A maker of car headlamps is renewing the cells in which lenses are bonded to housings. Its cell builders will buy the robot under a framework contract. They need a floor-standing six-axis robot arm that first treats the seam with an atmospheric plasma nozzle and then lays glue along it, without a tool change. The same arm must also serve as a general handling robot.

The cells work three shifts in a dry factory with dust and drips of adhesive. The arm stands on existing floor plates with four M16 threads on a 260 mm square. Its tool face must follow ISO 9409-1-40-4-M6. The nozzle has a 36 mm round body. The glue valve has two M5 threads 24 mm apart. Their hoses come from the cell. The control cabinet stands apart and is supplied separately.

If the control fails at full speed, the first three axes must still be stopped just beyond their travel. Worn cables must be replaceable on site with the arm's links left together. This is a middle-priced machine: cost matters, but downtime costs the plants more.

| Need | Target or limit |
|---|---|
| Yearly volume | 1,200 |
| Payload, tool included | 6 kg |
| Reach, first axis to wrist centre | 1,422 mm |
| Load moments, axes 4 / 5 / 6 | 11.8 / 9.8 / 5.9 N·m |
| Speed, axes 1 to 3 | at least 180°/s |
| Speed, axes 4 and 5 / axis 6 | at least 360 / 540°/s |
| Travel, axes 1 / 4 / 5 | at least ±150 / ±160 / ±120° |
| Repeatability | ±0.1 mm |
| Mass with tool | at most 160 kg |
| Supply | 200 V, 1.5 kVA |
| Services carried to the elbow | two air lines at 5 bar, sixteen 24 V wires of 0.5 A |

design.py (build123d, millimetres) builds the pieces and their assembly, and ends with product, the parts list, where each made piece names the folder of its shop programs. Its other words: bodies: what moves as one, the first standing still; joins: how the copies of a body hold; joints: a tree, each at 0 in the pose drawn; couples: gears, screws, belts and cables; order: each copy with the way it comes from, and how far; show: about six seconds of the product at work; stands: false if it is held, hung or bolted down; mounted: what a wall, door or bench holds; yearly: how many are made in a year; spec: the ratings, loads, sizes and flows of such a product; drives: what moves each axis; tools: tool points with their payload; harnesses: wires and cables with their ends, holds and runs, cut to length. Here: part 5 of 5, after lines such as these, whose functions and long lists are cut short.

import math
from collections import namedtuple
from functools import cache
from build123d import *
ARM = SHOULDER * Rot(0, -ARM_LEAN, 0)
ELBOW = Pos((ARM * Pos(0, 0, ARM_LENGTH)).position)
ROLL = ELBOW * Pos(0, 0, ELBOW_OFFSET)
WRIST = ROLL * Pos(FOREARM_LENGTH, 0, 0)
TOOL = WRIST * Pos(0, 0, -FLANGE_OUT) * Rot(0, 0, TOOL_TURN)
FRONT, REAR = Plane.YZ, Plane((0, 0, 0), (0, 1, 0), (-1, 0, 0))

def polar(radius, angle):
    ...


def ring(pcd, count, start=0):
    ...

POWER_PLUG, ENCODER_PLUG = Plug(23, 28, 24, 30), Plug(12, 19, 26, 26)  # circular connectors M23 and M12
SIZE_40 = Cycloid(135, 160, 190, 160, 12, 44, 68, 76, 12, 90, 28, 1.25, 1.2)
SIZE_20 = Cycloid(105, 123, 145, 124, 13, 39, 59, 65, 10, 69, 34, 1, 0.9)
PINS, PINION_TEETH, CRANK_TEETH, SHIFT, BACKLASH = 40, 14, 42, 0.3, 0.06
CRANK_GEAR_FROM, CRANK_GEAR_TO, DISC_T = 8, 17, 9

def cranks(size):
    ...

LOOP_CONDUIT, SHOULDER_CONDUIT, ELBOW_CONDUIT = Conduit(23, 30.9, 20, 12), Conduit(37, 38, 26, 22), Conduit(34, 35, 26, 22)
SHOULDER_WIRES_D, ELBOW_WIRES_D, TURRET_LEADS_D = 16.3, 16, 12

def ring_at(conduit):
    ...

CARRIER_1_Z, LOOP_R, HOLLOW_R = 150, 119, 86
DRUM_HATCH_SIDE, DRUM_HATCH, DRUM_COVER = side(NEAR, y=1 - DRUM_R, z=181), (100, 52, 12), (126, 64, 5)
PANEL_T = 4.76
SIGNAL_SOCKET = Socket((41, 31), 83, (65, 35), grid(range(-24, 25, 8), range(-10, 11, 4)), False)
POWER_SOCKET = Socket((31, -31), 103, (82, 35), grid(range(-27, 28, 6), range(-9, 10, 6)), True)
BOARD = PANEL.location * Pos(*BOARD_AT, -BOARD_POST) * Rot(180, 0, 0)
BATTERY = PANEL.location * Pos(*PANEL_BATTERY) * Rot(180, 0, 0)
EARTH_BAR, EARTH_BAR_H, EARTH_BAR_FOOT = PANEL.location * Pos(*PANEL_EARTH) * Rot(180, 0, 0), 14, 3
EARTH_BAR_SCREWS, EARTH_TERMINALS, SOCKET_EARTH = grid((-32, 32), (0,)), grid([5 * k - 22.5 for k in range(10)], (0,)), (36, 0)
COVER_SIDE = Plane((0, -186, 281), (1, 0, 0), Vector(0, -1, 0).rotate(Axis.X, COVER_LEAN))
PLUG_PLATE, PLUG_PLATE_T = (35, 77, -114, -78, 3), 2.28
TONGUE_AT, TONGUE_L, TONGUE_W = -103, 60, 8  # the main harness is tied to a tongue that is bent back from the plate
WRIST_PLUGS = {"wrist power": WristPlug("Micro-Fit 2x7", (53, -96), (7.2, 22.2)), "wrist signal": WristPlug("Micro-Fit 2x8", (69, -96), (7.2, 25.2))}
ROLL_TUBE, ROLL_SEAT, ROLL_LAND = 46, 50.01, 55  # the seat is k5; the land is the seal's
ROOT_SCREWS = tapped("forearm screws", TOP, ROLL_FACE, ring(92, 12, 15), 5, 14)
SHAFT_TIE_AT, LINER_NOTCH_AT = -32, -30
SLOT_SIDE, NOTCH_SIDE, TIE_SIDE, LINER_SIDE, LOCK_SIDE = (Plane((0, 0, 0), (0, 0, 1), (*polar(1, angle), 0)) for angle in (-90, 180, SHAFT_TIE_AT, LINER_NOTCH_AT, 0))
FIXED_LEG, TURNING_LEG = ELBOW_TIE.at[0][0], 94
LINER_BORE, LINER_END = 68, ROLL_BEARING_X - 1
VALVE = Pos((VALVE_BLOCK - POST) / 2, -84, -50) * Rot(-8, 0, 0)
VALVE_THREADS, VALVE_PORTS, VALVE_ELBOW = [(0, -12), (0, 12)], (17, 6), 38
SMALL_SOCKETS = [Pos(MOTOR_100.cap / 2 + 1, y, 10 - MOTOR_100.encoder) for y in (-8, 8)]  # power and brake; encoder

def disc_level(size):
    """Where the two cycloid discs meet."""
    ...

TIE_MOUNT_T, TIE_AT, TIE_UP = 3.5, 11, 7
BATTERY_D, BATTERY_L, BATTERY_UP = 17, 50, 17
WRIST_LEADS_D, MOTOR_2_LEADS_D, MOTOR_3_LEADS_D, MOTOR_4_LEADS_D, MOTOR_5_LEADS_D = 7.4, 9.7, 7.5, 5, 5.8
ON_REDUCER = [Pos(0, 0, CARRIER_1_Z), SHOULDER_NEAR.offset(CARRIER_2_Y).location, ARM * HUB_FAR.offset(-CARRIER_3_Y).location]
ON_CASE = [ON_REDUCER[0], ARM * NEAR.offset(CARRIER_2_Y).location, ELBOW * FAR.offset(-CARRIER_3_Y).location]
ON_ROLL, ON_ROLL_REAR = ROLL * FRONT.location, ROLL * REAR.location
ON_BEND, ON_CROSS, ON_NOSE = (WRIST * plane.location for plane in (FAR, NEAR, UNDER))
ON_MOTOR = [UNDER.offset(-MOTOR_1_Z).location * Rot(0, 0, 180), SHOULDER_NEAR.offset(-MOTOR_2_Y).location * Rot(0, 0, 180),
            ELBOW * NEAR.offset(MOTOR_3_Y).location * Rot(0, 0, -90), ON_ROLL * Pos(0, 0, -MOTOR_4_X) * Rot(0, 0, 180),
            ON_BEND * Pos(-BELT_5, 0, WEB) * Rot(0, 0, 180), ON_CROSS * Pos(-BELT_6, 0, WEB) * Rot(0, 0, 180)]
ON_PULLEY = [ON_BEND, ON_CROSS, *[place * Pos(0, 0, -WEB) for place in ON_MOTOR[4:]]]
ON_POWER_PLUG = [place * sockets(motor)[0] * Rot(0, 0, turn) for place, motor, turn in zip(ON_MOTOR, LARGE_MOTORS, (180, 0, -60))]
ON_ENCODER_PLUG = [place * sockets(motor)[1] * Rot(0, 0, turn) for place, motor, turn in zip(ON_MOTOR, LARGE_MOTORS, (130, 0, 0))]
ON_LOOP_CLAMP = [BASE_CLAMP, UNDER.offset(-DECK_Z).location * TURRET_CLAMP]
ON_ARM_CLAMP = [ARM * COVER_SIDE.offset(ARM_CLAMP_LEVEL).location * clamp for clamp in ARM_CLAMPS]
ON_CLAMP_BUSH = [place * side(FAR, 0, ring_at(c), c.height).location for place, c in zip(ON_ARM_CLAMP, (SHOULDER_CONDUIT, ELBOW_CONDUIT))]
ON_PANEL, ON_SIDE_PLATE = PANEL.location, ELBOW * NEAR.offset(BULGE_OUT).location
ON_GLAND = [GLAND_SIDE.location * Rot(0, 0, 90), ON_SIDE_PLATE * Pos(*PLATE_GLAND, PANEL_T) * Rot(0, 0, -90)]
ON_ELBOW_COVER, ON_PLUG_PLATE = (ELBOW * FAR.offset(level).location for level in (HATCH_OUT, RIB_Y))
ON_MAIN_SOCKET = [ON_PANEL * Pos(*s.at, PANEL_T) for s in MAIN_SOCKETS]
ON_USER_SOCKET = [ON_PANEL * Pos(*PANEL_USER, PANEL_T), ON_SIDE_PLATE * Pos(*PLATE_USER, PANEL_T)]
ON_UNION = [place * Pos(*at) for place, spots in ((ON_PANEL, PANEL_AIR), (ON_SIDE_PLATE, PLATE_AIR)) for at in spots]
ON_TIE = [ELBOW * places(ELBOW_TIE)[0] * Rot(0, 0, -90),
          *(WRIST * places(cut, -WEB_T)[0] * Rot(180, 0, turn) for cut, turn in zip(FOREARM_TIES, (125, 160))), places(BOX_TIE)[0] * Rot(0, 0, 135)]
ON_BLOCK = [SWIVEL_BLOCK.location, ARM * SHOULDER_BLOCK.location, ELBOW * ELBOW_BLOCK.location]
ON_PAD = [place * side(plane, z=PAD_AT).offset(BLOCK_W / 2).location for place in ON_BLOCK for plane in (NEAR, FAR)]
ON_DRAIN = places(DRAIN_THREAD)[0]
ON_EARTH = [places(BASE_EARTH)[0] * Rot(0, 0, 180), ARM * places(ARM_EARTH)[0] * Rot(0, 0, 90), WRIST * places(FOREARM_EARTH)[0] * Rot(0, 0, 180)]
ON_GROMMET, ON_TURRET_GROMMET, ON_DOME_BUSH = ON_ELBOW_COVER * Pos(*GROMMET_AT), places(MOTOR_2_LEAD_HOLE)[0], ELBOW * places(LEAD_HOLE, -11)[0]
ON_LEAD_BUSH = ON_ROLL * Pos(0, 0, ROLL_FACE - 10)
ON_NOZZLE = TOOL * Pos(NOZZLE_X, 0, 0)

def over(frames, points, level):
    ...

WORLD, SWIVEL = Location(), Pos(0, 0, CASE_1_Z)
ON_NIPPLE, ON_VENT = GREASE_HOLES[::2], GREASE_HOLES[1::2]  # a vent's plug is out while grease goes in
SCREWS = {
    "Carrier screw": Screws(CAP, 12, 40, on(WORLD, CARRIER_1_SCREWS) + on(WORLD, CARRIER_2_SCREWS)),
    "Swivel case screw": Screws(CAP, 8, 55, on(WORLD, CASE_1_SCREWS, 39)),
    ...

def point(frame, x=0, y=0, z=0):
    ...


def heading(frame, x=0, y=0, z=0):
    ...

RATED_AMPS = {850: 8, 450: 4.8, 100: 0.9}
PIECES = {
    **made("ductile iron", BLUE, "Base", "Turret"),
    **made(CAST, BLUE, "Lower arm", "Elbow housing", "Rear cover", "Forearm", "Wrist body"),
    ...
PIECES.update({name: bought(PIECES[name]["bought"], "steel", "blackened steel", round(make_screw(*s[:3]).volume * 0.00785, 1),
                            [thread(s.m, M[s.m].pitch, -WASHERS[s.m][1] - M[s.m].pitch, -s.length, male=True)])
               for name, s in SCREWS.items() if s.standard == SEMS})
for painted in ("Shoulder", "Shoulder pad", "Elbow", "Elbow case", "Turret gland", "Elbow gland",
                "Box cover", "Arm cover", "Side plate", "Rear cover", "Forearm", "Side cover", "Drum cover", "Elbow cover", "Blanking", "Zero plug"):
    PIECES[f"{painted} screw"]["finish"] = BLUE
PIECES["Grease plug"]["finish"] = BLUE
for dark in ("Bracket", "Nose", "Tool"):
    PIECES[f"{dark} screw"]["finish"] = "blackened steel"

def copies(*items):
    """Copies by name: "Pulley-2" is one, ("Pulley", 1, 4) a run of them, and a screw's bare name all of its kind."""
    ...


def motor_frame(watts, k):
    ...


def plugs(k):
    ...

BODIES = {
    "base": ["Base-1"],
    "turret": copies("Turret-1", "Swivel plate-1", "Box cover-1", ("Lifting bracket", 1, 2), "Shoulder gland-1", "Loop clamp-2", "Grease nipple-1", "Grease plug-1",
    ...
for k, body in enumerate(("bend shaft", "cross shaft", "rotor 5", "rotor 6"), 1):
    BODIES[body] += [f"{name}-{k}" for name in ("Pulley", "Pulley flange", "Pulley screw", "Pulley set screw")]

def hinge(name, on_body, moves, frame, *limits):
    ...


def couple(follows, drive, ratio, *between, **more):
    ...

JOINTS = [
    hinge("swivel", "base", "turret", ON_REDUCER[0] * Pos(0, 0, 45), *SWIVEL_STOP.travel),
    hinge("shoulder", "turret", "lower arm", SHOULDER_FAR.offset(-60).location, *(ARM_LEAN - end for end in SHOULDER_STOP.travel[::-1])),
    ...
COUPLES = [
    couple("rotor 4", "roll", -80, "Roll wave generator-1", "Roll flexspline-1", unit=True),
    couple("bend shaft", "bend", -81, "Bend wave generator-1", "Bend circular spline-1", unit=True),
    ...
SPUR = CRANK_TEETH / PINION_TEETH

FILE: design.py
for k, (axis, carrier, size, gears, case, way, first_stage) in enumerate((
        ("swivel", "base", SIZE_40, copies(("Crank gear 40", 1, 2)), "Swivel", 1, SPUR + 1 / PINS),
        ("shoulder", "turret", SIZE_40, copies(("Crank gear 40", 3, 4)), "Shoulder", -1, -SPUR),
        ("elbow", "lower arm", SIZE_20, copies(("Crank gear 20", 1, 2)), "Elbow", -1, SPUR + 1 / PINS))):
    pins = over([ON_REDUCER[k]], cranks(size), disc_level(size))
    for letter, gear, place, throw in zip("AB", gears, pins, (1, -1)):
        crank, disc, lobes = f"{axis} crank {letter}", f"{axis} disc {letter}", gear.replace("Crank gear", "Cycloid disc")
        BODIES[crank], BODIES[disc] = [gear], [lobes]
        eccentric, travel = pins[0] * Pos(0, throw * size.throw, -throw * DISC_T / 2), sorted(-way * PINS * limit for limit in JOINTS[k]["range"])
        JOINTS += [hinge(crank, carrier, crank, place), hinge(disc, f"{axis} crank A", disc, eccentric, *travel)]
        COUPLES += [couple(disc, axis, -way * PINS, lobes, f"{case} reducer case-1", unit=True), couple(crank, disc, -1, gear, lobes, unit=True)]
    COUPLES.append(couple(f"rotor {k + 1}", f"{axis} crank A", first_stage, f"{case} gear-1", gears[0]))

# Torques are those of the reducers, or motor x ratio x efficiency (cycloidal 0.8, strain wave 0.7) where that is less.
# At these speeds the motors make 4440, 4000, 4440, 5470, 5540 and 5080 rpm. The large motors have a fast winding of 0.60 and 0.67 N m/A,
# whose back EMF there is 160 and 163 V of the 200 V. Their watts are the lasting rating at 1500 rpm; a move at top speed lasts under 1.6 s.
DRIVES = [{"joint": joint, "by": [f"Stator {motor}", f"Rotor {motor}"], "rated": rated, "peak": peak, "speed": speed, "brake": True}
          for joint, motor, rated, peak, speed in (("swivel", "450 W-1", 275, 830, 220), ("shoulder", "850 W-1", 412, 1029, 200),
                                                   ("elbow", "450 W-2", 167, 412, 220), ("roll", "100 W-1", 18, 43, 410),
                                                   ("bend", "100 W-2", 15, 29, 410), ("twist", "100 W-3", 7, 23, 610))]
DRIVES[5]["with"] = "bend"

SHAFTS = [f"{name} shaft-1" for name in ("Bend", "Cross", "Nose") for _ in range(2)]
# Seals and dowels are drawn without the oversize they are sold with, and liquid gasket, which closes the grease rooms at carriers, cartridges
# and motor flanges and seals the covers, is not listed
JOINS = [
    *[[f"Shaft bearing inner-{k}", shaft, "press"] for k, shaft in enumerate(SHAFTS, 1)],
    *[[f"Stop pad-{k}", f"Stop block-{(k + 1) // 2}", "glue"] for k in range(1, len(ON_PAD) + 1)],
    ["Support bearing outer-1", "Wrist body-1", "press"], ["Roll bearing inner-1", "Roll shaft-1", "press"], ["Forearm dowel-1", "Roll shaft-1", "press"],
    ["Shaft seal-1", "Bend cartridge-1", "press"], ["Shaft seal-2", "Cross cartridge-1", "press"], ["Bend seal-1", "Wrist body-1", "press"],
    ["Turret grommet-1", "Turret-1", "press"], ["Dome bush-1", "Elbow housing-1", "press"], ["Edge guard-1", "Roll shaft-1", "press"],
    ["Reducer seal 40-1", "Swivel reducer case-1", "press"], ["Reducer seal 40-2", "Shoulder reducer case-1", "press"],
    ["Reducer seal 20-1", "Elbow reducer case-1", "press"], ["Roll seal-1", "Roll collar-1", "press"], ["Flange seal-1", "Nose cap-1", "press"],
    ["Grommet-1", "Elbow cover-1", "snap"], ["Lead bush-1", "Roll shaft-1", "press"], ["Circlip-1", "Roll shaft-1", "snap"],
    ["V-ring-1", "Base-1", "press"], ["Battery clip-1", "Battery-1", "clamp"],
    ["Shoulder clamp-1", "Shoulder clamp bush-1", "clamp"], ["Elbow clamp-1", "Elbow clamp bush-1", "clamp"],
    ["Tool dowel-1", "Tool adapter-1", "press"], ["Nozzle clamp-1", "Hose coupling-1", "clamp"], ["Nozzle clamp-2", "Plasma nozzle-1", "clamp"],
]


# ---------------------------------------------------------------- order of assembly
def put(frame, travel, *items):
    """One step: the copies come along the frame's z, from above it, or from below if travel is negative."""
    return {"put": copies(*items), "from": heading(frame, z=math.copysign(1, travel)), "travel": abs(travel)}


def screw_in(name, first=1, last=None):
    return put(SCREWS[name].places[first - 1], SCREWS[name].length + 5, (name, first, last or len(SCREWS[name].places)))


def group(name, *steps):
    return {"group": name, "steps": list(steps)}


def reducer(name, size, k, frame):
    """A cycloidal reducer with its lip seal and O-ring."""
    unit = (f"{name} reducer case-1", f"Carrier {size}-{k}", *[(f"{part} {size}", 2 * k - 1, 2 * k) for part in ("Crank gear", "Cycloid disc", "Main bearing")])
    return group(f"{name} reducer", {"put": copies(*unit)}, put(frame, -30, f"Reducer seal {size}-{k}"), put(frame, 15, f"O-ring {size}-{k}"))


def motor(watts, k):
    return [*motor_frame(watts, k), f"Rotor {watts} W-{k}"]


def geared_motor(name, watts, k, frame):
    return group(f"{name} motor", {"put": motor(watts, k)}, put(frame, 30, f"{name} gear-1"), screw_in(f"{name} gear screw"))


def bearing(k):
    return f"Shaft bearing inner-{k}", f"Shaft bearing outer-{k}"


def cartridge(name, k, frame, way, *more):
    """The first bearing is pressed onto the shaft, which then slides into the cartridge; the second is pressed on by its inner ring."""
    seal = [put(frame, -15, f"Shaft seal-{(k + 1) // 2}")] * (name != "Nose")
    return [group(f"{name} shaft", {"put": [f"{name} shaft-1"]}, put(frame, 50 * way, *bearing(k)), put(frame, 50 * way, f"{name} spacer-1")),
            group(f"{name} cartridge", {"put": [f"{name} cartridge-1"]}, *seal, put(frame, -50 * way, f"@{name} shaft"),
                  put(frame, 30 * way, *bearing(k + way)), *more)]


def mitre_gear(k, frame):
    return [put(frame, -20, f"Mitre shim-{k}"), put(frame, -20, f"Mitre gear-{k}"), screw_in("Mitre set screw", k, k)]


def padded_block(k):
    return group(f"stop {k}", {"put": [f"Stop block-{k}"]}, *(put(ON_PAD[j - 1], 10, f"Stop pad-{j}") for j in (2 * k - 1, 2 * k)))


def fit_stop(k):
    return [put(ON_BLOCK[k - 1], 50, f"@stop {k}"), screw_in("Stop block screw", 2 * k - 1, 2 * k)]


def tie_mount(k, *way_out):
    return [{"put": [f"{name}-{k}"], "path": [heading(ON_TIE[k - 1], z=12), *way_out]} for name in ("Tie mount", "Tie mount screw")]


def arm_clamp(name, k):
    """Its slit bush is laid round the wires before the lid is latched"""
    return [group(f"{name} clamp", {"put": [f"{name} clamp-1"]}, put(ON_CLAMP_BUSH[k - 1], 30, f"{name} clamp bush-1")),
            put(ON_ARM_CLAMP[k - 1], 80, f"@{name} clamp"), screw_in("Conduit clamp screw", 2 * k + 3, 2 * k + 4)]


def earth_point(k, travel):
    return [put(ON_EARTH[k - 1], travel, f"Earth washer-{k}"), screw_in("Frame earth screw", k, k)]


def pulley(k):
    """The set screw is started on the bench, and tightened with the shaft's flat turned to the open pocket."""
    return [group(f"pulley {k}", {"put": [f"Pulley-{k}"]}, screw_in("Pulley set screw", k, k)), put(ON_PULLEY[k - 1], 25, f"@pulley {k}")]


def wrist_motor(k):
    frame = ON_MOTOR[k + 3]
    return [group(f"wrist motor {k}", {"put": motor(100, k + 1)}, put(frame, 30, f"Motor plate-{k}"), screw_in("Wrist motor screw", 4 * k - 3, 4 * k)),
            put(frame, 110, f"@wrist motor {k}"), screw_in("Motor plate screw", 4 * k - 3, 4 * k), *pulley(k), *pulley(k + 2),
            put(frame, 20, ("Bend belt-1", "Flange belt-1")[k - 1]), put(frame, 10, f"Pulley flange-{k}", f"Pulley flange-{k + 2}"),
            put(frame, 15, f"Pulley screw-{k}", f"Pulley screw-{k + 2}")]


def user_fittings(k, frame):
    return [put(frame, 20, f"User socket-{k}"), screw_in("User socket screw", 4 * k - 3, 4 * k), put(frame, 25, ("Air union", 2 * k - 1, 2 * k)),
            put(frame, -20, ("Union nut", 2 * k - 1, 2 * k)), put(frame, 20, f"Socket cap-{k}")]


def plug_in(k):
    return [put(ON_POWER_PLUG[k - 1], 10, f"Power plug-{k}"), put(ON_ENCODER_PLUG[k - 1], 10, f"Encoder plug-{k}")]


def nipple(k):
    return put(ON_NIPPLE[k - 1], 15, f"Grease nipple-{k}")


# Reducers are delivered with their lip seals in
ORDER = [
    *(padded_block(k) for k in (1, 2, 3)),
    reducer("Swivel", 40, 1, ON_CASE[0]),
    group("swivel plate", {"put": ["Swivel plate-1"]}, nipple(1), screw_in("Grease plug", 1, 1)),
    group("turret", {"put": ["Turret-1"]}, put(WORLD, -50, "@swivel plate"), put(WORLD, -30, "@Swivel reducer"), screw_in("Swivel case screw"),
          *fit_stop(1), screw_in("Grease plug", 7, 7), screw_in("Blanking screw", 6, 7), *tie_mount(4, [0, -85, 0]),
          put(WORLD, -20, "Loop clamp-2"), screw_in("Conduit clamp screw", 3, 4)),
    group("pedestal", {"put": ["Base-1"]}, put(WORLD, 230, "Loop clamp-1"), screw_in("Conduit clamp screw", 1, 2), put(ON_DRAIN, 100, "Drain pipe-1"),
          screw_in("Grease plug", 6, 6), put(ON_PANEL, 10, "Site earth washer-1"), screw_in("Site earth screw"), put(WORLD, 15, "V-ring-1"),
          put(WORLD, 100, "@turret"), screw_in("Carrier screw", 1, 6)),
    {"put": ["@pedestal"]},
    put(DRUM_HATCH_SIDE.location, 50, "Drum cover-1"), screw_in("Drum cover screw"), put(ON_TURRET_GROMMET, 15, "Turret grommet-1"),
    geared_motor("Swivel", 450, 1, ON_MOTOR[0]), put(WORLD, 420, "@Swivel motor"), screw_in("Motor screw M6", 1, 4),
    reducer("Shoulder", 40, 2, ON_CASE[1]), put(ON_CASE[1], 200, "@Shoulder reducer"), screw_in("Carrier screw", 7, 12),
    geared_motor("Shoulder", 850, 1, ON_MOTOR[1]), put(ON_MOTOR[1], -80, "@Shoulder motor"), screw_in("Motor screw M8"),
    put(ON_CASE[1], 20, "Lifting bracket-1"), screw_in("Bracket screw", 1, 2), put(ON_CASE[1], -20, "Lifting bracket-2"), screw_in("Bracket screw", 3, 4),
    put(ON_GLAND[0], 20, "Shoulder gland insert-1"), put(ON_GLAND[0], 25, "Shoulder gland-1"), screw_in("Turret gland screw"),
    group("lower arm", {"put": ["Lower arm-1"]}, *fit_stop(2)), put(ON_CASE[1], 50, "@lower arm"),
    screw_in("Shoulder screw"), screw_in("Shoulder pad screw"), screw_in("Blanking screw", 1, 5), nipple(2), screw_in("Grease plug", 2, 3),
    *earth_point(1, 20), *earth_point(2, 70), *arm_clamp("Shoulder", 1), *arm_clamp("Elbow", 2),

    reducer("Elbow", 20, 1, ON_CASE[2]), geared_motor("Elbow", 450, 2, ON_MOTOR[2]),
    group("dowelled shaft", {"put": ["Roll shaft-1"]}, put(ON_ROLL, 25, "Forearm dowel-1")),
    group("roll shaft", {"put": ["Roll collar-1"]}, put(ON_ROLL, 45, "Roll seal-1"), put(ON_ROLL, 180, "@dowelled shaft"),
          put(ON_ROLL, -135, "Roll bearing inner-1", "Roll bearing outer-1"), put(ON_ROLL, -125, "Circlip-1"), put(ON_ROLL, -10, "Web O-ring-1"),
          put(ON_ROLL * SLOT_SIDE.location, 20, "Edge guard-1")),
    group("elbow", {"put": ["Elbow housing-1"]}, put(ON_CASE[2], -50, "@Elbow reducer"), screw_in("Elbow case screw"), nipple(3),
          *fit_stop(3), *tie_mount(1, [0, 45, 0]),
          put(ON_CASE[2], 190, "@Elbow motor"), screw_in("Motor screw M6", 5, 8),
          put(ON_ROLL, -40, "Roll circular spline-1", "Roll flexspline-1", "Roll wave generator-1"), put(ON_ROLL, -20, "Roll adapter-1"),
          screw_in("Roll unit screw"), put(ON_ROLL, -30, *motor(100, 1)), screw_in("Roll motor screw"), screw_in("Roll generator screw"),
          *(screw_in("Grease plug", k, k) for k in (8, 9))),
    put(ON_CASE[2], 50, "@elbow"), *(screw_in("Elbow screw", k, k) for k in (2, 5, 1, 4, 3, 6)), put(ON_DOME_BUSH, 130, "Dome bush-1"),
    put(ON_PLUG_PLATE, 110, "Plug plate-1"), screw_in("Plug plate screw"), put(ON_ROLL, 140, "Roll liner-1"), screw_in("Liner screw"),
    put(ON_ROLL, 140, "@roll shaft"), screw_in("Collar screw"), screw_in("Roll shaft screw"), screw_in("Zero plug screw"), screw_in("Grease plug", 10, 10),

    *cartridge("Nose", 6, ON_NOSE, -1, *mitre_gear(2, ON_NOSE)), *cartridge("Cross", 3, ON_CROSS, 1, *mitre_gear(1, ON_CROSS)), *cartridge("Bend", 1, ON_BEND, 1),
    group("wrist", {"put": ["Wrist body-1"]}, *(screw_in("Grease plug", k, k) for k in (4, 5, 11)),
          put(ON_NOSE, 50, "@Nose cartridge"), screw_in("Nose cartridge screw"),
          put(ON_NOSE, 25, "Flange circular spline-1", "Flange flexspline-1", "Flange wave generator-1"), put(ON_NOSE, 35, "Wrist generator screw-2"),
          put(ON_NOSE, 30, "Nose cap-1"), screw_in("Nose screw"), put(ON_NOSE, 15, "Flange seal-1"), put(ON_NOSE, 20, "Tool flange-1"), screw_in("Flange screw"),
          screw_in("Flange vent screw"), put(ON_CROSS, 15, "Support bearing inner-1", "Support bearing outer-1"), put(ON_CROSS, 15, "Bend seal-1"),
          put(ON_BEND, 30, "Bend circular spline-1", "Bend flexspline-1", "Bend wave generator-1"), screw_in("Bend unit screw")),
    group("forearm", {"put": ["Forearm-1"]}, put(ON_NOSE, 100, "@wrist"), put(ON_BEND, 45, "@Bend cartridge"), screw_in("Cartridge screw", 1, 6),
          screw_in("Flexspline screw"), put(ON_CROSS, 90, "Wrist generator screw-1"), put(ON_CROSS, 60, "@Cross cartridge"), screw_in("Cartridge screw", 7, 12),
          *tie_mount(2, [35, 0, 0], [0, 90, 0]), *tie_mount(3, [35, 0, -20], [0, -90, 0])),
    put(ON_ROLL, 20, "Lead bush-1"), put(ON_ROLL, 30, "@forearm"),
    *[{"put": [f"Forearm screw-{k}"], "path": [heading(ON_ROLL, z=24), heading(ON_ROLL, u, v)]} for k, (u, v) in enumerate(ROOT_SCREWS.at, 1)],
    *wrist_motor(1), *wrist_motor(2), *earth_point(3, 15),

    {"put": plugs(1), "path": [[-10, 0, 0], [0, 0, 150]]}, *plug_in(2), *plug_in(3),
    group("panel", {"put": ["Connector panel-1"]}, *user_fittings(1, ON_PANEL), put(ON_PANEL, 20, "Encoder socket-1", "Power socket-1"), screw_in("Main socket screw"),
          put(BOARD, 10, "Earth bar-1", "Battery clip-1", ("Board spacer", 1, 4)), screw_in("Battery clip screw"),
          put(BOARD, 20, ("Earth washer", 4, 5)), screw_in("Earth screw"),
          put(BOARD, 10, "Battery board-1"), screw_in("Board screw"), put(WORLD, -45, "Battery-1")),
    put(ON_PANEL, 45, "@panel"), screw_in("Panel screw"),
    group("side plate", {"put": ["Side plate-1"]}, *user_fittings(2, ON_SIDE_PLATE)),
    # With the guard pushed back, plate and gland are slipped over the wires by their slots before they go in.
    put(ON_SIDE_PLATE, 45, "@side plate"), screw_in("Side plate screw"),
    put(ON_SIDE_PLATE, 20, "Elbow gland insert-1"), put(ON_SIDE_PLATE, 25, "Elbow gland-1"), screw_in("Elbow gland screw"),
    group("elbow cover", {"put": ["Elbow cover-1"]}, put(ON_GROMMET, 10, "Grommet-1")), put(ON_ELBOW_COVER, 15, "@elbow cover"), screw_in("Elbow cover screw"),
    put(ON_CROSS, 20, "Box cover-1"), screw_in("Box cover screw"), put(ON_ARM_CLAMP[0], 20, "Arm cover-1"), screw_in("Arm cover screw"),
    put(ON_ROLL, -130, "Rear cover-1"), screw_in("Rear cover screw"),
    put(ON_BEND, 25, "Side cover-1"), screw_in("Side cover screw", 1, 6), put(ON_CROSS, 25, "Side cover-2"), screw_in("Side cover screw", 7, 12),

    group("tool post", {"put": ["Tool post-1"]}, put(TOOL, 15, "Tool adapter-1"), screw_in("Post screw"), put(TOOL, 15, "Tool dowel-1")),
    put(TOOL, -20, "@tool post"), screw_in("Tool screw"), put(TOOL * FRONT.location, 20, ("Nozzle clamp", 1, 2)), screw_in("Nozzle clamp screw"),
    put(TOOL, -160, "Plasma nozzle-1", "Nozzle lead-1", "Hose coupling-1"), screw_in("Pinch screw"),
    group("valve", {"put": ["Glue valve-1"]}, put(TOOL * REAR.location, 25, "Valve plate-1"), screw_in("Valve screw")),
    put(TOOL * REAR.location, 15, "@valve"), screw_in("Valve plate screw"),
]

# ---------------------------------------------------------------- wiring
# The cabinet holds the six amplifiers, the brake relays and the two-channel stop circuit, which cuts the drives and drops the brakes.
# It also holds the mains breaker, the fuses of the 24 V and 5 V rails and each motor's overload trip.
#   Motors    3 x 200 V AC from amplifiers 1 to 6: 4.8, 8, 4.8, 0.9, 0.9 and 0.9 A, through the power socket;
#             at peak torque, for under a second: 14.3, 15.9, 7.1, 2.2, 1.5 and 1.9 A
#   Brakes    24 V DC from relay outputs 1 to 6: 0.4 A each, through the power socket
#   Encoders  5 V DC, 0.15 A each, and a serial pair to each amplifier, through the encoder socket;
#             each pair's screen has its own contact, and is earthed at the amplifier and at the encoder's frame
#   Backup    3.6 V from the battery through the battery board, 0.1 mA for each encoder
#   User      16 wires, 24 V 0.5 A, and two air hoses from the panel to the elbow housing
def end(copy, by, frame, at_point, out, **more):
    return {"on": copy, "by": by, "at": point(frame, *at_point), "out": heading(frame, *out), **more}


def contacts(copy, frame, level, spots, **more):
    return end(copy, "ferrule", frame, (0, 0, level), (0, 0, -1), pins={str(k): point(frame, u, v, level) for k, (u, v) in enumerate(spots, 1)}, **more)


def hold(frame, at_point, along, **more):
    return {"at": point(frame, *at_point), "along": heading(frame, *along), **more}


def led(frame, *points):
    return [point(frame, *p) for p in points]


def motor_ends(axis, after):
    """The power and encoder plugs of a motor."""
    unit = ("450 W-1", "850 W-1", "450 W-2", "100 W-1", "100 W-2", "100 W-3")[axis - 1]
    if axis <= 3:
        return {f"{name}{axis}": end(f"{part} {unit}", by, frames[axis - 1], (plug.outlet, 0, plug.height), (1, 0, 0), drawn=f"{kind} plug-{axis}", after=after)
                for name, part, kind, plug, frames, by in (("m", "Stator", "Power", POWER_PLUG, ON_POWER_PLUG, "M23 6"),
                                                           ("e", "Encoder", "Encoder", ENCODER_PLUG, ON_ENCODER_PLUG, "M12 8"))}
    return {f"{name}{axis}": end(f"Encoder {unit}", by, ON_MOTOR[axis - 1] * socket, (0, 0, 0), (1, 0, 0), row=heading(ON_MOTOR[axis - 1], y=1),
                                 keyed="by length and marker sleeve", after=after)
            for name, by, socket in zip("me", ("Micro-Fit 2x3", "JST GH 7"), SMALL_SOCKETS)}


def earth_end(k):
    screw, frame = f"Frame earth screw-{k}", ON_EARTH[k - 1]
    return end(screw, "ring M4", frame, (0, 0, 0), (1, 0, 0), row=heading(frame, z=1), after=screw)


def wrist_plugs(way, mates, after):
    """The two plug pairs in the plug plate, at which the wrist harness parts from the main one."""
    return {name: end("Plug plate-1", plug.by, ON_PLUG_PLATE, (*plug.at, PLUG_PLATE_T), (0, 0, way), row=heading(ON_PLUG_PLATE, y=1),
                      mates=f"{mates}.{name}", after=after) for name, plug in WRIST_PLUGS.items()}


def tie(k, leads, **more):
    return hold(ON_TIE[k - 1], (TIE_AT, 0, TIE_UP + leads / 2), (1, 0, 0), tie=f"Tie mount-{k}", **more)


USER_PINS = ring(17, 11) + ring(8, 5)
MAIN_ENDS = {
    "signal": contacts("Encoder socket-1", ON_MAIN_SOCKET[0], -8, SIGNAL_SOCKET.contacts[6:36], keyed="by size and gender"),
    "power": contacts("Power socket-1", ON_MAIN_SOCKET[1], -8, [*POWER_SOCKET.contacts, SOCKET_EARTH], keyed="by size and gender", amps=16),
    "user in": contacts("User socket-1", ON_USER_SOCKET[0], -9, USER_PINS),
    "user out": contacts("User socket-2", ON_USER_SOCKET[1], -9, USER_PINS),
    "earth bar": contacts("Earth bar-1", EARTH_BAR * Rot(180, 0, 0), -EARTH_BAR_H, EARTH_TERMINALS),
    "base earth": earth_end(1), "arm earth": earth_end(2),
    "backup": {"board": "Battery board-1", "ref": "J3"},
    **{f"air {k}": end(f"Air union-{k}", "fitting", frame, (0, 0, PANEL_T - 14), (0, 0, -1))
       for k, frame in enumerate(ON_UNION, 1)},
    **motor_ends(1, "Encoder plug-1"), **motor_ends(2, "Encoder plug-2"), **motor_ends(3, "Encoder plug-3"), **motor_ends(4, "Dome bush-1"),
    **wrist_plugs(-1, "Wrist", "Plug plate screw-2"),
}

MAIN_HOLDS = {
    "panel": hold(WORLD, (-150, -5, 58), (1, -0.5, -0.1)),
    "base": hold(ON_LOOP_CLAMP[0], (0, ring_at(LOOP_CONDUIT), LOOP_CONDUIT.height), (0, 1, 0), by="Loop clamp-1"),
    "deck": hold(ON_LOOP_CLAMP[1], (0, ring_at(LOOP_CONDUIT), LOOP_CONDUIT.height), (0, 1, 0), by="Loop clamp-2", after="@turret"),
    "box": hold(WORLD, (28, -118, 202), (-1, -0.35, 0)),
    "duct": tie(4, TURRET_LEADS_D, after="Turret grommet-1"),
    "well": hold(WORLD, (-70, -72, 276), (0, 1, 0)),
    "pedestal": hold(ON_TURRET_GROMMET, (0, 0, -2), (0, 0, 1), by="Turret grommet-1", after="Turret grommet-1"),
    "motor 2": hold(WORLD, (40, 92, 368), (1, 0.1, 0.4)),
    "turret": hold(ON_GLAND[0], (0, 0, 10), (0, 0, 1), by="Shoulder gland insert-1", after="Shoulder gland-1"),
    "arm low": hold(ON_CLAMP_BUSH[0], (0, 0, 4), (0, 0, 1), by="Shoulder clamp-1", after="Conduit clamp screw-8"),
    "grip low": hold(ON_CLAMP_BUSH[0], (0, 0, -8), (0, 0, 1), by="Shoulder clamp bush-1", after="Conduit clamp screw-8"),
    "grip high": hold(ON_CLAMP_BUSH[1], (0, 0, -8), (0, 0, 1), by="Elbow clamp bush-1", after="Conduit clamp screw-8"),
    "arm high": hold(ON_CLAMP_BUSH[1], (0, 0, 4), (0, 0, 1), by="Elbow clamp-1", after="Conduit clamp screw-8"),
    "elbow": hold(ON_GLAND[1], (0, 0, 10), (0, 0, 1), by="Elbow gland insert-1", after="Elbow gland-1"),
    "bush": hold(ON_DOME_BUSH, (0, 0, 5), (0, 0, 1), by="Dome bush-1", after="Dome bush-1"),
    "dome": hold(ROLL, (-55, -47, 0), (1, 0, 0)),
    "tongue": hold(ON_PLUG_PLATE, (PLUG_PLATE[1] + PLUG_PLATE_T - WRIST_LEADS_D / 2, TONGUE_AT, 6 - TONGUE_L), (0, 0, 1),
                   tie="Plug plate-1", after="Plug plate screw-2"),
    "grommet": hold(ON_GROMMET, (0, 0, 1), (0, 0, 1), by="Grommet-1", after="@elbow cover"),
    "motor 3": hold(ELBOW, (66, 74, -52), (-0.6, -0.2, -1)),
}
# The loop's bend rolls half as far as the turret turns, and stops short of the upper clamp at the end of the travel
LOOP = [(*polar(LOOP_R, angle), z) for angle, z in ((255, 38), (287, 34), (320, 34), (352, 34), (384, 34),
                                                    (411, 57), (425, 120), (411, 182), (384, 204), (356, 205), (328, 205))]
PANEL_SLACK = 40  # lets the panel swing out for a change of battery
MAIN_RUNS = [
    *[[name, length + PANEL_SLACK, "panel"] for name, length in (("signal", 100), ("power", 100), ("user in", 105), ("earth bar", 90), ("backup", 85),
                                                                 ("air 1", 125), ("air 2", 120))],
    ["base earth", 125, "panel"], ["grip low", 100, *led(ARM * COVER_SIDE.location, (-10, 0, -40), (-8, 26, -50), (5, 14, -57)), "arm earth"],
    {"via": ["panel", 117, "base"], "cover": "tape"},
    {"via": ["base", 830, *led(WORLD, *LOOP), "deck"], "cover": f"conduit {LOOP_CONDUIT.bore}"},
    {"via": ["deck", 42, "box"], "cover": "tape"},
    {"via": ["box", 101, "duct", 64, "well"], "cover": "sleeve"},
    {"via": ["well", 45, "m1"], "cover": "sleeve"},
    {"via": ["well", 90, "e1"], "cover": "sleeve"},
    {"via": ["well", 145, *led(WORLD, (-74, -20, 296)), "pedestal", 150, *led(WORLD, (-45, 95, 320)), "motor 2"], "cover": "sleeve"},
    {"via": ["motor 2", 70, "m2"], "cover": "sleeve"},
    {"via": ["motor 2", 90, "e2"], "cover": "sleeve"},
    {"via": ["box", 114, *led(WORLD, (-13, -133, 240)), "turret"], "cover": "tape"},
    # In the two outside lengths the wires lie loose, side by side, in smooth, soft guards, which keep them from rubbing on the castings.
    {"via": ["turret", 470, *led(WORLD, (64, -147, 328), (134, -171, 390), (156, -183, 455)), *led(ARM, (0, -156, 130)), "arm low"],
     "cover": f"sleeve {SHOULDER_CONDUIT.bore}"},
    {"via": ["arm low", 12, "grip low", 111, "grip high", 12, "arm high"], "cover": "tape"},
    {"via": ["arm high", 492, *led(ARM, (0, -163, 440), (0, -190, 490)), *led(ELBOW, (5, -235, -40), (15, -225, 45), (52, -160, 112)), "elbow"],
     "cover": f"sleeve {ELBOW_CONDUIT.bore}"},
    ["elbow", 112, *led(ELBOW, (57, -64, 160)), "user out"],
    ["elbow", 122, *led(ELBOW, (72, -62, 160)), "air 3"], ["elbow", 127, *led(ELBOW, (76, -62, 148)), "air 4"],
    {"via": ["elbow", 112, *led(ROLL, (50, -75, -18), (25, -52, -4)), "bush", 62, "dome"], "cover": "sleeve"},
    ["dome", 55, "m4"], ["dome", 60, "e4"],
    {"via": ["elbow", 200, *led(ELBOW, (76, -60, 114), (93, -20, 100), (88, 25, 88)),
             "grommet", 160, *led(ELBOW, (72, 80, 66), (56, 74, 36), (68, 78, -5)), "motor 3", 46, "e3"], "cover": "sleeve"},
    {"via": ["motor 3", 78, "m3"], "cover": "sleeve"},
    {"via": ["elbow", 96, "tongue"], "cover": "sleeve"},
    ["tongue", 60, "wrist power"], ["tongue", 54, "wrist signal"],
]

WRIST_ENDS = {**wrist_plugs(1, "Main", "@forearm"), **motor_ends(5, "@wrist motor 1"), **motor_ends(6, "@wrist motor 2"), "forearm earth": earth_end(3)}
WRIST_HOLDS = {
    "housing": tie(1, WRIST_LEADS_D, after="@roll shaft"),
    "shaft": hold(ROLL * Rot(SHAFT_TIE_AT, 0, 0), (TURNING_LEG, (ROLL_TUBE + WRIST_LEADS_D) / 2, 0), (0, 0, 1), tie="Roll shaft-1"),
    "roll": hold(ON_LEAD_BUSH, (0, 0, 6), (0, 0, 1), by="Lead bush-1", after="Lead bush-1"),
    "neck": tie(2, WRIST_LEADS_D, after="@forearm"), "motor 5": tie(3, MOTOR_5_LEADS_D, after="@forearm"),
}
# Each leg of the U lies U_WRAP degrees round the shaft. Half a turn of the roll moves a quarter turn from one leg to the other.
U_R, U_WRAP, U_BEND = (ROLL_TUBE + LINER_BORE) / 4, 115, (TURNING_LEG - FIXED_LEG) / 2
U_LOOP = [*((FIXED_LEG, angle) for angle in range(0, U_WRAP, 40)),
          *((FIXED_LEG + U_BEND - u, U_WRAP + math.degrees(v / U_R)) for u, v in ring(2 * U_BEND, 8)[:5]), *((TURNING_LEG, angle) for angle in (80, 40, 0))]
WRIST_RUNS = [
    *({"via": [name, length, *led(ELBOW, (plug.at[0] - 6, 46, 86), (34, 42, 76)), "housing"], "cover": "sleeve"}
      for (name, plug), length in zip(WRIST_PLUGS.items(), (74, 88))),
    {"via": ["housing", 287, *led(ROLL, *((x, *polar(U_R, angle)) for x, angle in U_LOOP)),
             "shaft", 109, *led(ROLL, (99, 4, -22), (116, -5, -10), (140, -2, -2)), "roll",
             172, *led(WRIST, (-335, -15, -18)), "neck"], "cover": "braid"},
    ["neck", 105, *led(WRIST, (-298, -5, 18), (-308, 18, 5)), "m6"], ["neck", 115, *led(WRIST, (-294, -5, 22), (-306, 18, 12)), "e6"],
    {"via": ["neck", 145, *led(WRIST, (-284, -16, 30), (-255, 10, 35), (-228, 26, 33)), "motor 5"], "cover": "braid"},
    ["motor 5", 100, *led(WRIST, (-190, 10, 14), (-208, -16, 0)), "m5"], ["motor 5", 100, *led(WRIST, (-190, 10, 18), (-206, -16, 4)), "e5"],
    ["motor 5", 100, *led(WRIST, (-228, 40, 22), (-240, 46, 2)), "forearm earth"],
]


def motor_leads(axis, size, amps, power, earth, brake, signal, backup):
    """The wires and the screened pair of one motor. Each group runs between two (end, pin before its first)."""
    groups = (([(f"U{axis}", f"{size} flex red", amps), (f"V{axis}", f"{size} flex white", amps), (f"W{axis}", f"{size} flex blue", amps)], power),
              ([("PE", f"{size} flex green-yellow", 0)], earth),
              ([(f"BRAKE{axis}+", "AWG26 flex brown", 0.4), (f"BRAKE{axis}-", "AWG26 flex black", 0.4)], brake),
              ([(f"PG5V{axis}", "AWG26 flex red", 0.15), (f"PG0V{axis}", "AWG26 flex black", 0.15)], signal),
              ([("BAT", "AWG28 flex orange", 0.001), ("GND", "AWG28 flex violet", 0.001)], backup))
    wires = [[net, *(f"{name}.{pin + k}" for name, pin in ends), wire, load] for leads, ends in groups for k, (net, wire, load) in enumerate(leads, 1)]
    cores = [[net, *(str(pin + k) for _, pin in signal), colour, load]
             for k, (net, colour, load) in enumerate(((f"DATA{axis}+", "blue", 0.02), (f"DATA{axis}-", "white", 0.02), (f"SCREEN{axis}", "screen", 0)), 3)]
    return wires, {"kind": "2x0.08 screened twisted pair, robot cable", "d": 2.1, "from": signal[0][0], "to": signal[1][0], "cores": cores}


# Base, lower arm and forearm have their own earth leads. Turret and elbow housing are earthed through the frames of their motors, which sit on bare metal.
# No earth lead is thinner than the thickest phase beside it.
EARTH_LEADS = [(f"power.{len(POWER_SOCKET.contacts) + 1}", "2.5 mm2"), ("base earth.1", "2.5 mm2"), ("arm earth.1", "AWG18 flex"), ("wrist power.13", "AWG18 flex")]
MAIN_WIRES = [["PE", f"earth bar.{pin}", to, f"{size} green-yellow"] for pin, (to, size) in enumerate(EARTH_LEADS, 7)]
MAIN_WIRES += [[f"USER{k}", f"user in.{k}", f"user out.{k}", "AWG26 flex grey", 0.5] for k in range(1, 17)]
MAIN_CABLES = [{"kind": "PU hose", "d": 6, "from": f"air {k}", "to": f"air {k + 2}"} for k in (1, 2)]
WRIST_WIRES, WRIST_CABLES = [["PE", "wrist power.13", "forearm earth.1", "AWG18 flex green-yellow"]], []
for axis, (size, watts) in enumerate((("AWG18", 450), ("AWG14", 850), ("AWG18", 450), ("AWG26", 100), ("AWG26", 100), ("AWG26", 100)), 1):
    stations = [[("power", 6 * axis - 6), ("earth bar", axis - 1), ("power", 6 * axis - 2), ("signal", 5 * axis - 5), ("backup", 2 * axis - 2)],
                [*((f"m{axis}", pin) for pin in (0, 3, 4)), (f"e{axis}", 0), (f"e{axis}", 5)]]
    if axis >= 5:
        stations.insert(1, [*(("wrist power", 6 * (axis - 5) + pin) for pin in (0, 3, 4)), *(("wrist signal", 7 * (axis - 5) + pin) for pin in (0, 5))])
    for start, finish, wires, cables in zip(stations, stations[1:], (MAIN_WIRES, WRIST_WIRES), (MAIN_CABLES, WRIST_CABLES)):
        leads, pair = motor_leads(axis, size, RATED_AMPS[watts], *zip(start, finish))
        wires += leads
        cables.append(pair)

# Both harnesses are finished and tested on the bench: every opening on their way passes their plugs, and every bush and grommet is slit.
# The main one is fed from the panel's mouth upward as the arm grows, and is changed through the covers with the links left together.
# The wrist harness is tied to the roll shaft and laid round it on the bench, and goes into the liner with it, plugs first.
HARNESSES = [
    {"name": "Main", "after": "Conduit clamp screw-2", "ends": MAIN_ENDS, "holds": MAIN_HOLDS, "runs": MAIN_RUNS, "wires": MAIN_WIRES, "cables": MAIN_CABLES},
    {"name": "Wrist", "after": "Edge guard-1", "ends": WRIST_ENDS, "holds": WRIST_HOLDS, "runs": WRIST_RUNS, "wires": WRIST_WIRES, "cables": WRIST_CABLES},
    {"name": "Battery lead", "after": "Battery-1",
     "ends": {"pack": end("Battery-1", "lead", BATTERY, (0, BATTERY_L / 2, BATTERY_UP), (0, 1, 0)), "board": {"board": "Battery board-1", "ref": "J1"}},
     "runs": [{"via": ["pack", 60, "board"], "cover": "twisted"}],
     "wires": [["PACK", "pack.1", "board.1", "AWG26 red", 0.001], ["GND", "pack.2", "board.2", "AWG26 black", 0.001]]},
    {"name": "Nozzle hose",
     "ends": {"nozzle": end("Hose coupling-1", "fitting", ON_NOZZLE, (0, 0, -5), (0, 0, 1)),
              "cell": {"by": "open", "body": "flange", "at": point(WRIST, 14, -100, 75), "out": [0.6, 0, -0.8]}},
     "runs": [["nozzle", 194, *led(WRIST, (66, -80, -50), (60, -92, -5), (40, -98, 33)), "cell"]],
     "cables": [{"kind": "black rubber hose", "d": 22, "from": "nozzle", "to": "cell"}]},
    *[{"name": f"Valve air {k}",
       "ends": {"valve": end("Glue valve-1", "fitting", TOOL * VALVE, (22, VALVE_ELBOW, z), (1, 0, 0)),
                "cell": {"by": "open", "body": "flange", "at": point(WRIST, 135, -115, -146 - 7 * k), "out": [-0.9, -0.4, 0.15]}},
       "runs": [["valve", 175, *led(WRIST, (50, -112, -130 - 8 * k)), "cell"]],
       "cables": [{"kind": "red PU hose", "d": 6, "from": "valve", "to": "cell"}]} for k, z in enumerate(VALVE_PORTS, 1)],
]

SHOW = [
    {"move": {"shoulder": 50, "elbow": 25, "bend": 25}, "seconds": 1},
    {"move": {"swivel": 30, "twist": -40}, "seconds": 0.8},
    {"move": {"swivel": -30, "shoulder": 65, "elbow": 50, "roll": 20, "bend": 20, "twist": -70}, "seconds": 1.2},
    {"move": {"swivel": -90, "shoulder": 20, "elbow": 30, "roll": -90, "bend": 80, "twist": 0}, "seconds": 1},
    {"move": {"swivel": 90, "shoulder": 45, "elbow": 20, "roll": 0, "bend": 25}, "seconds": 1.4},
    {"move": {"swivel": 0, "shoulder": 0, "elbow": 0, "bend": 0}, "seconds": 1},
]

product = {
    "name": "Six-axis industrial robot arm, 6 kg, 1422 mm",
    "yearly": 1200,
    "pieces": PIECES,
    "bodies": BODIES,
    "joins": JOINS,
    "joints": JOINTS,
    "couples": COUPLES,
    "drives": DRIVES,
    "tools": [{"on": "Tool flange-1", "at": point(TOOL), "payload_kg": 6}],
    "harnesses": HARNESSES,
    "order": ORDER,
    "show": SHOW,
    "stands": False,
    "mounted": ["Base-1"],
    "spec": {"grams": 130900 + 1700,  # the tool's 1700 g are an estimate
             "mates": [["Tool flange-1", "PCD 40"]], "volts": 200, "watts": 1500,
             "loads": [{"joint": joint, "newton_metres": moment} for joint, moment in (("roll", 11.8), ("bend", 9.8), ("twist", 5.9))],
             "flows": [{"of": "air", "bar": 5, "in": point(inlet, z=PANEL_T + 10), "out": point(outlet, z=PANEL_T + 10), "bore": 3.5}
                       for inlet, outlet in zip(ON_UNION, ON_UNION[2:])]},
}
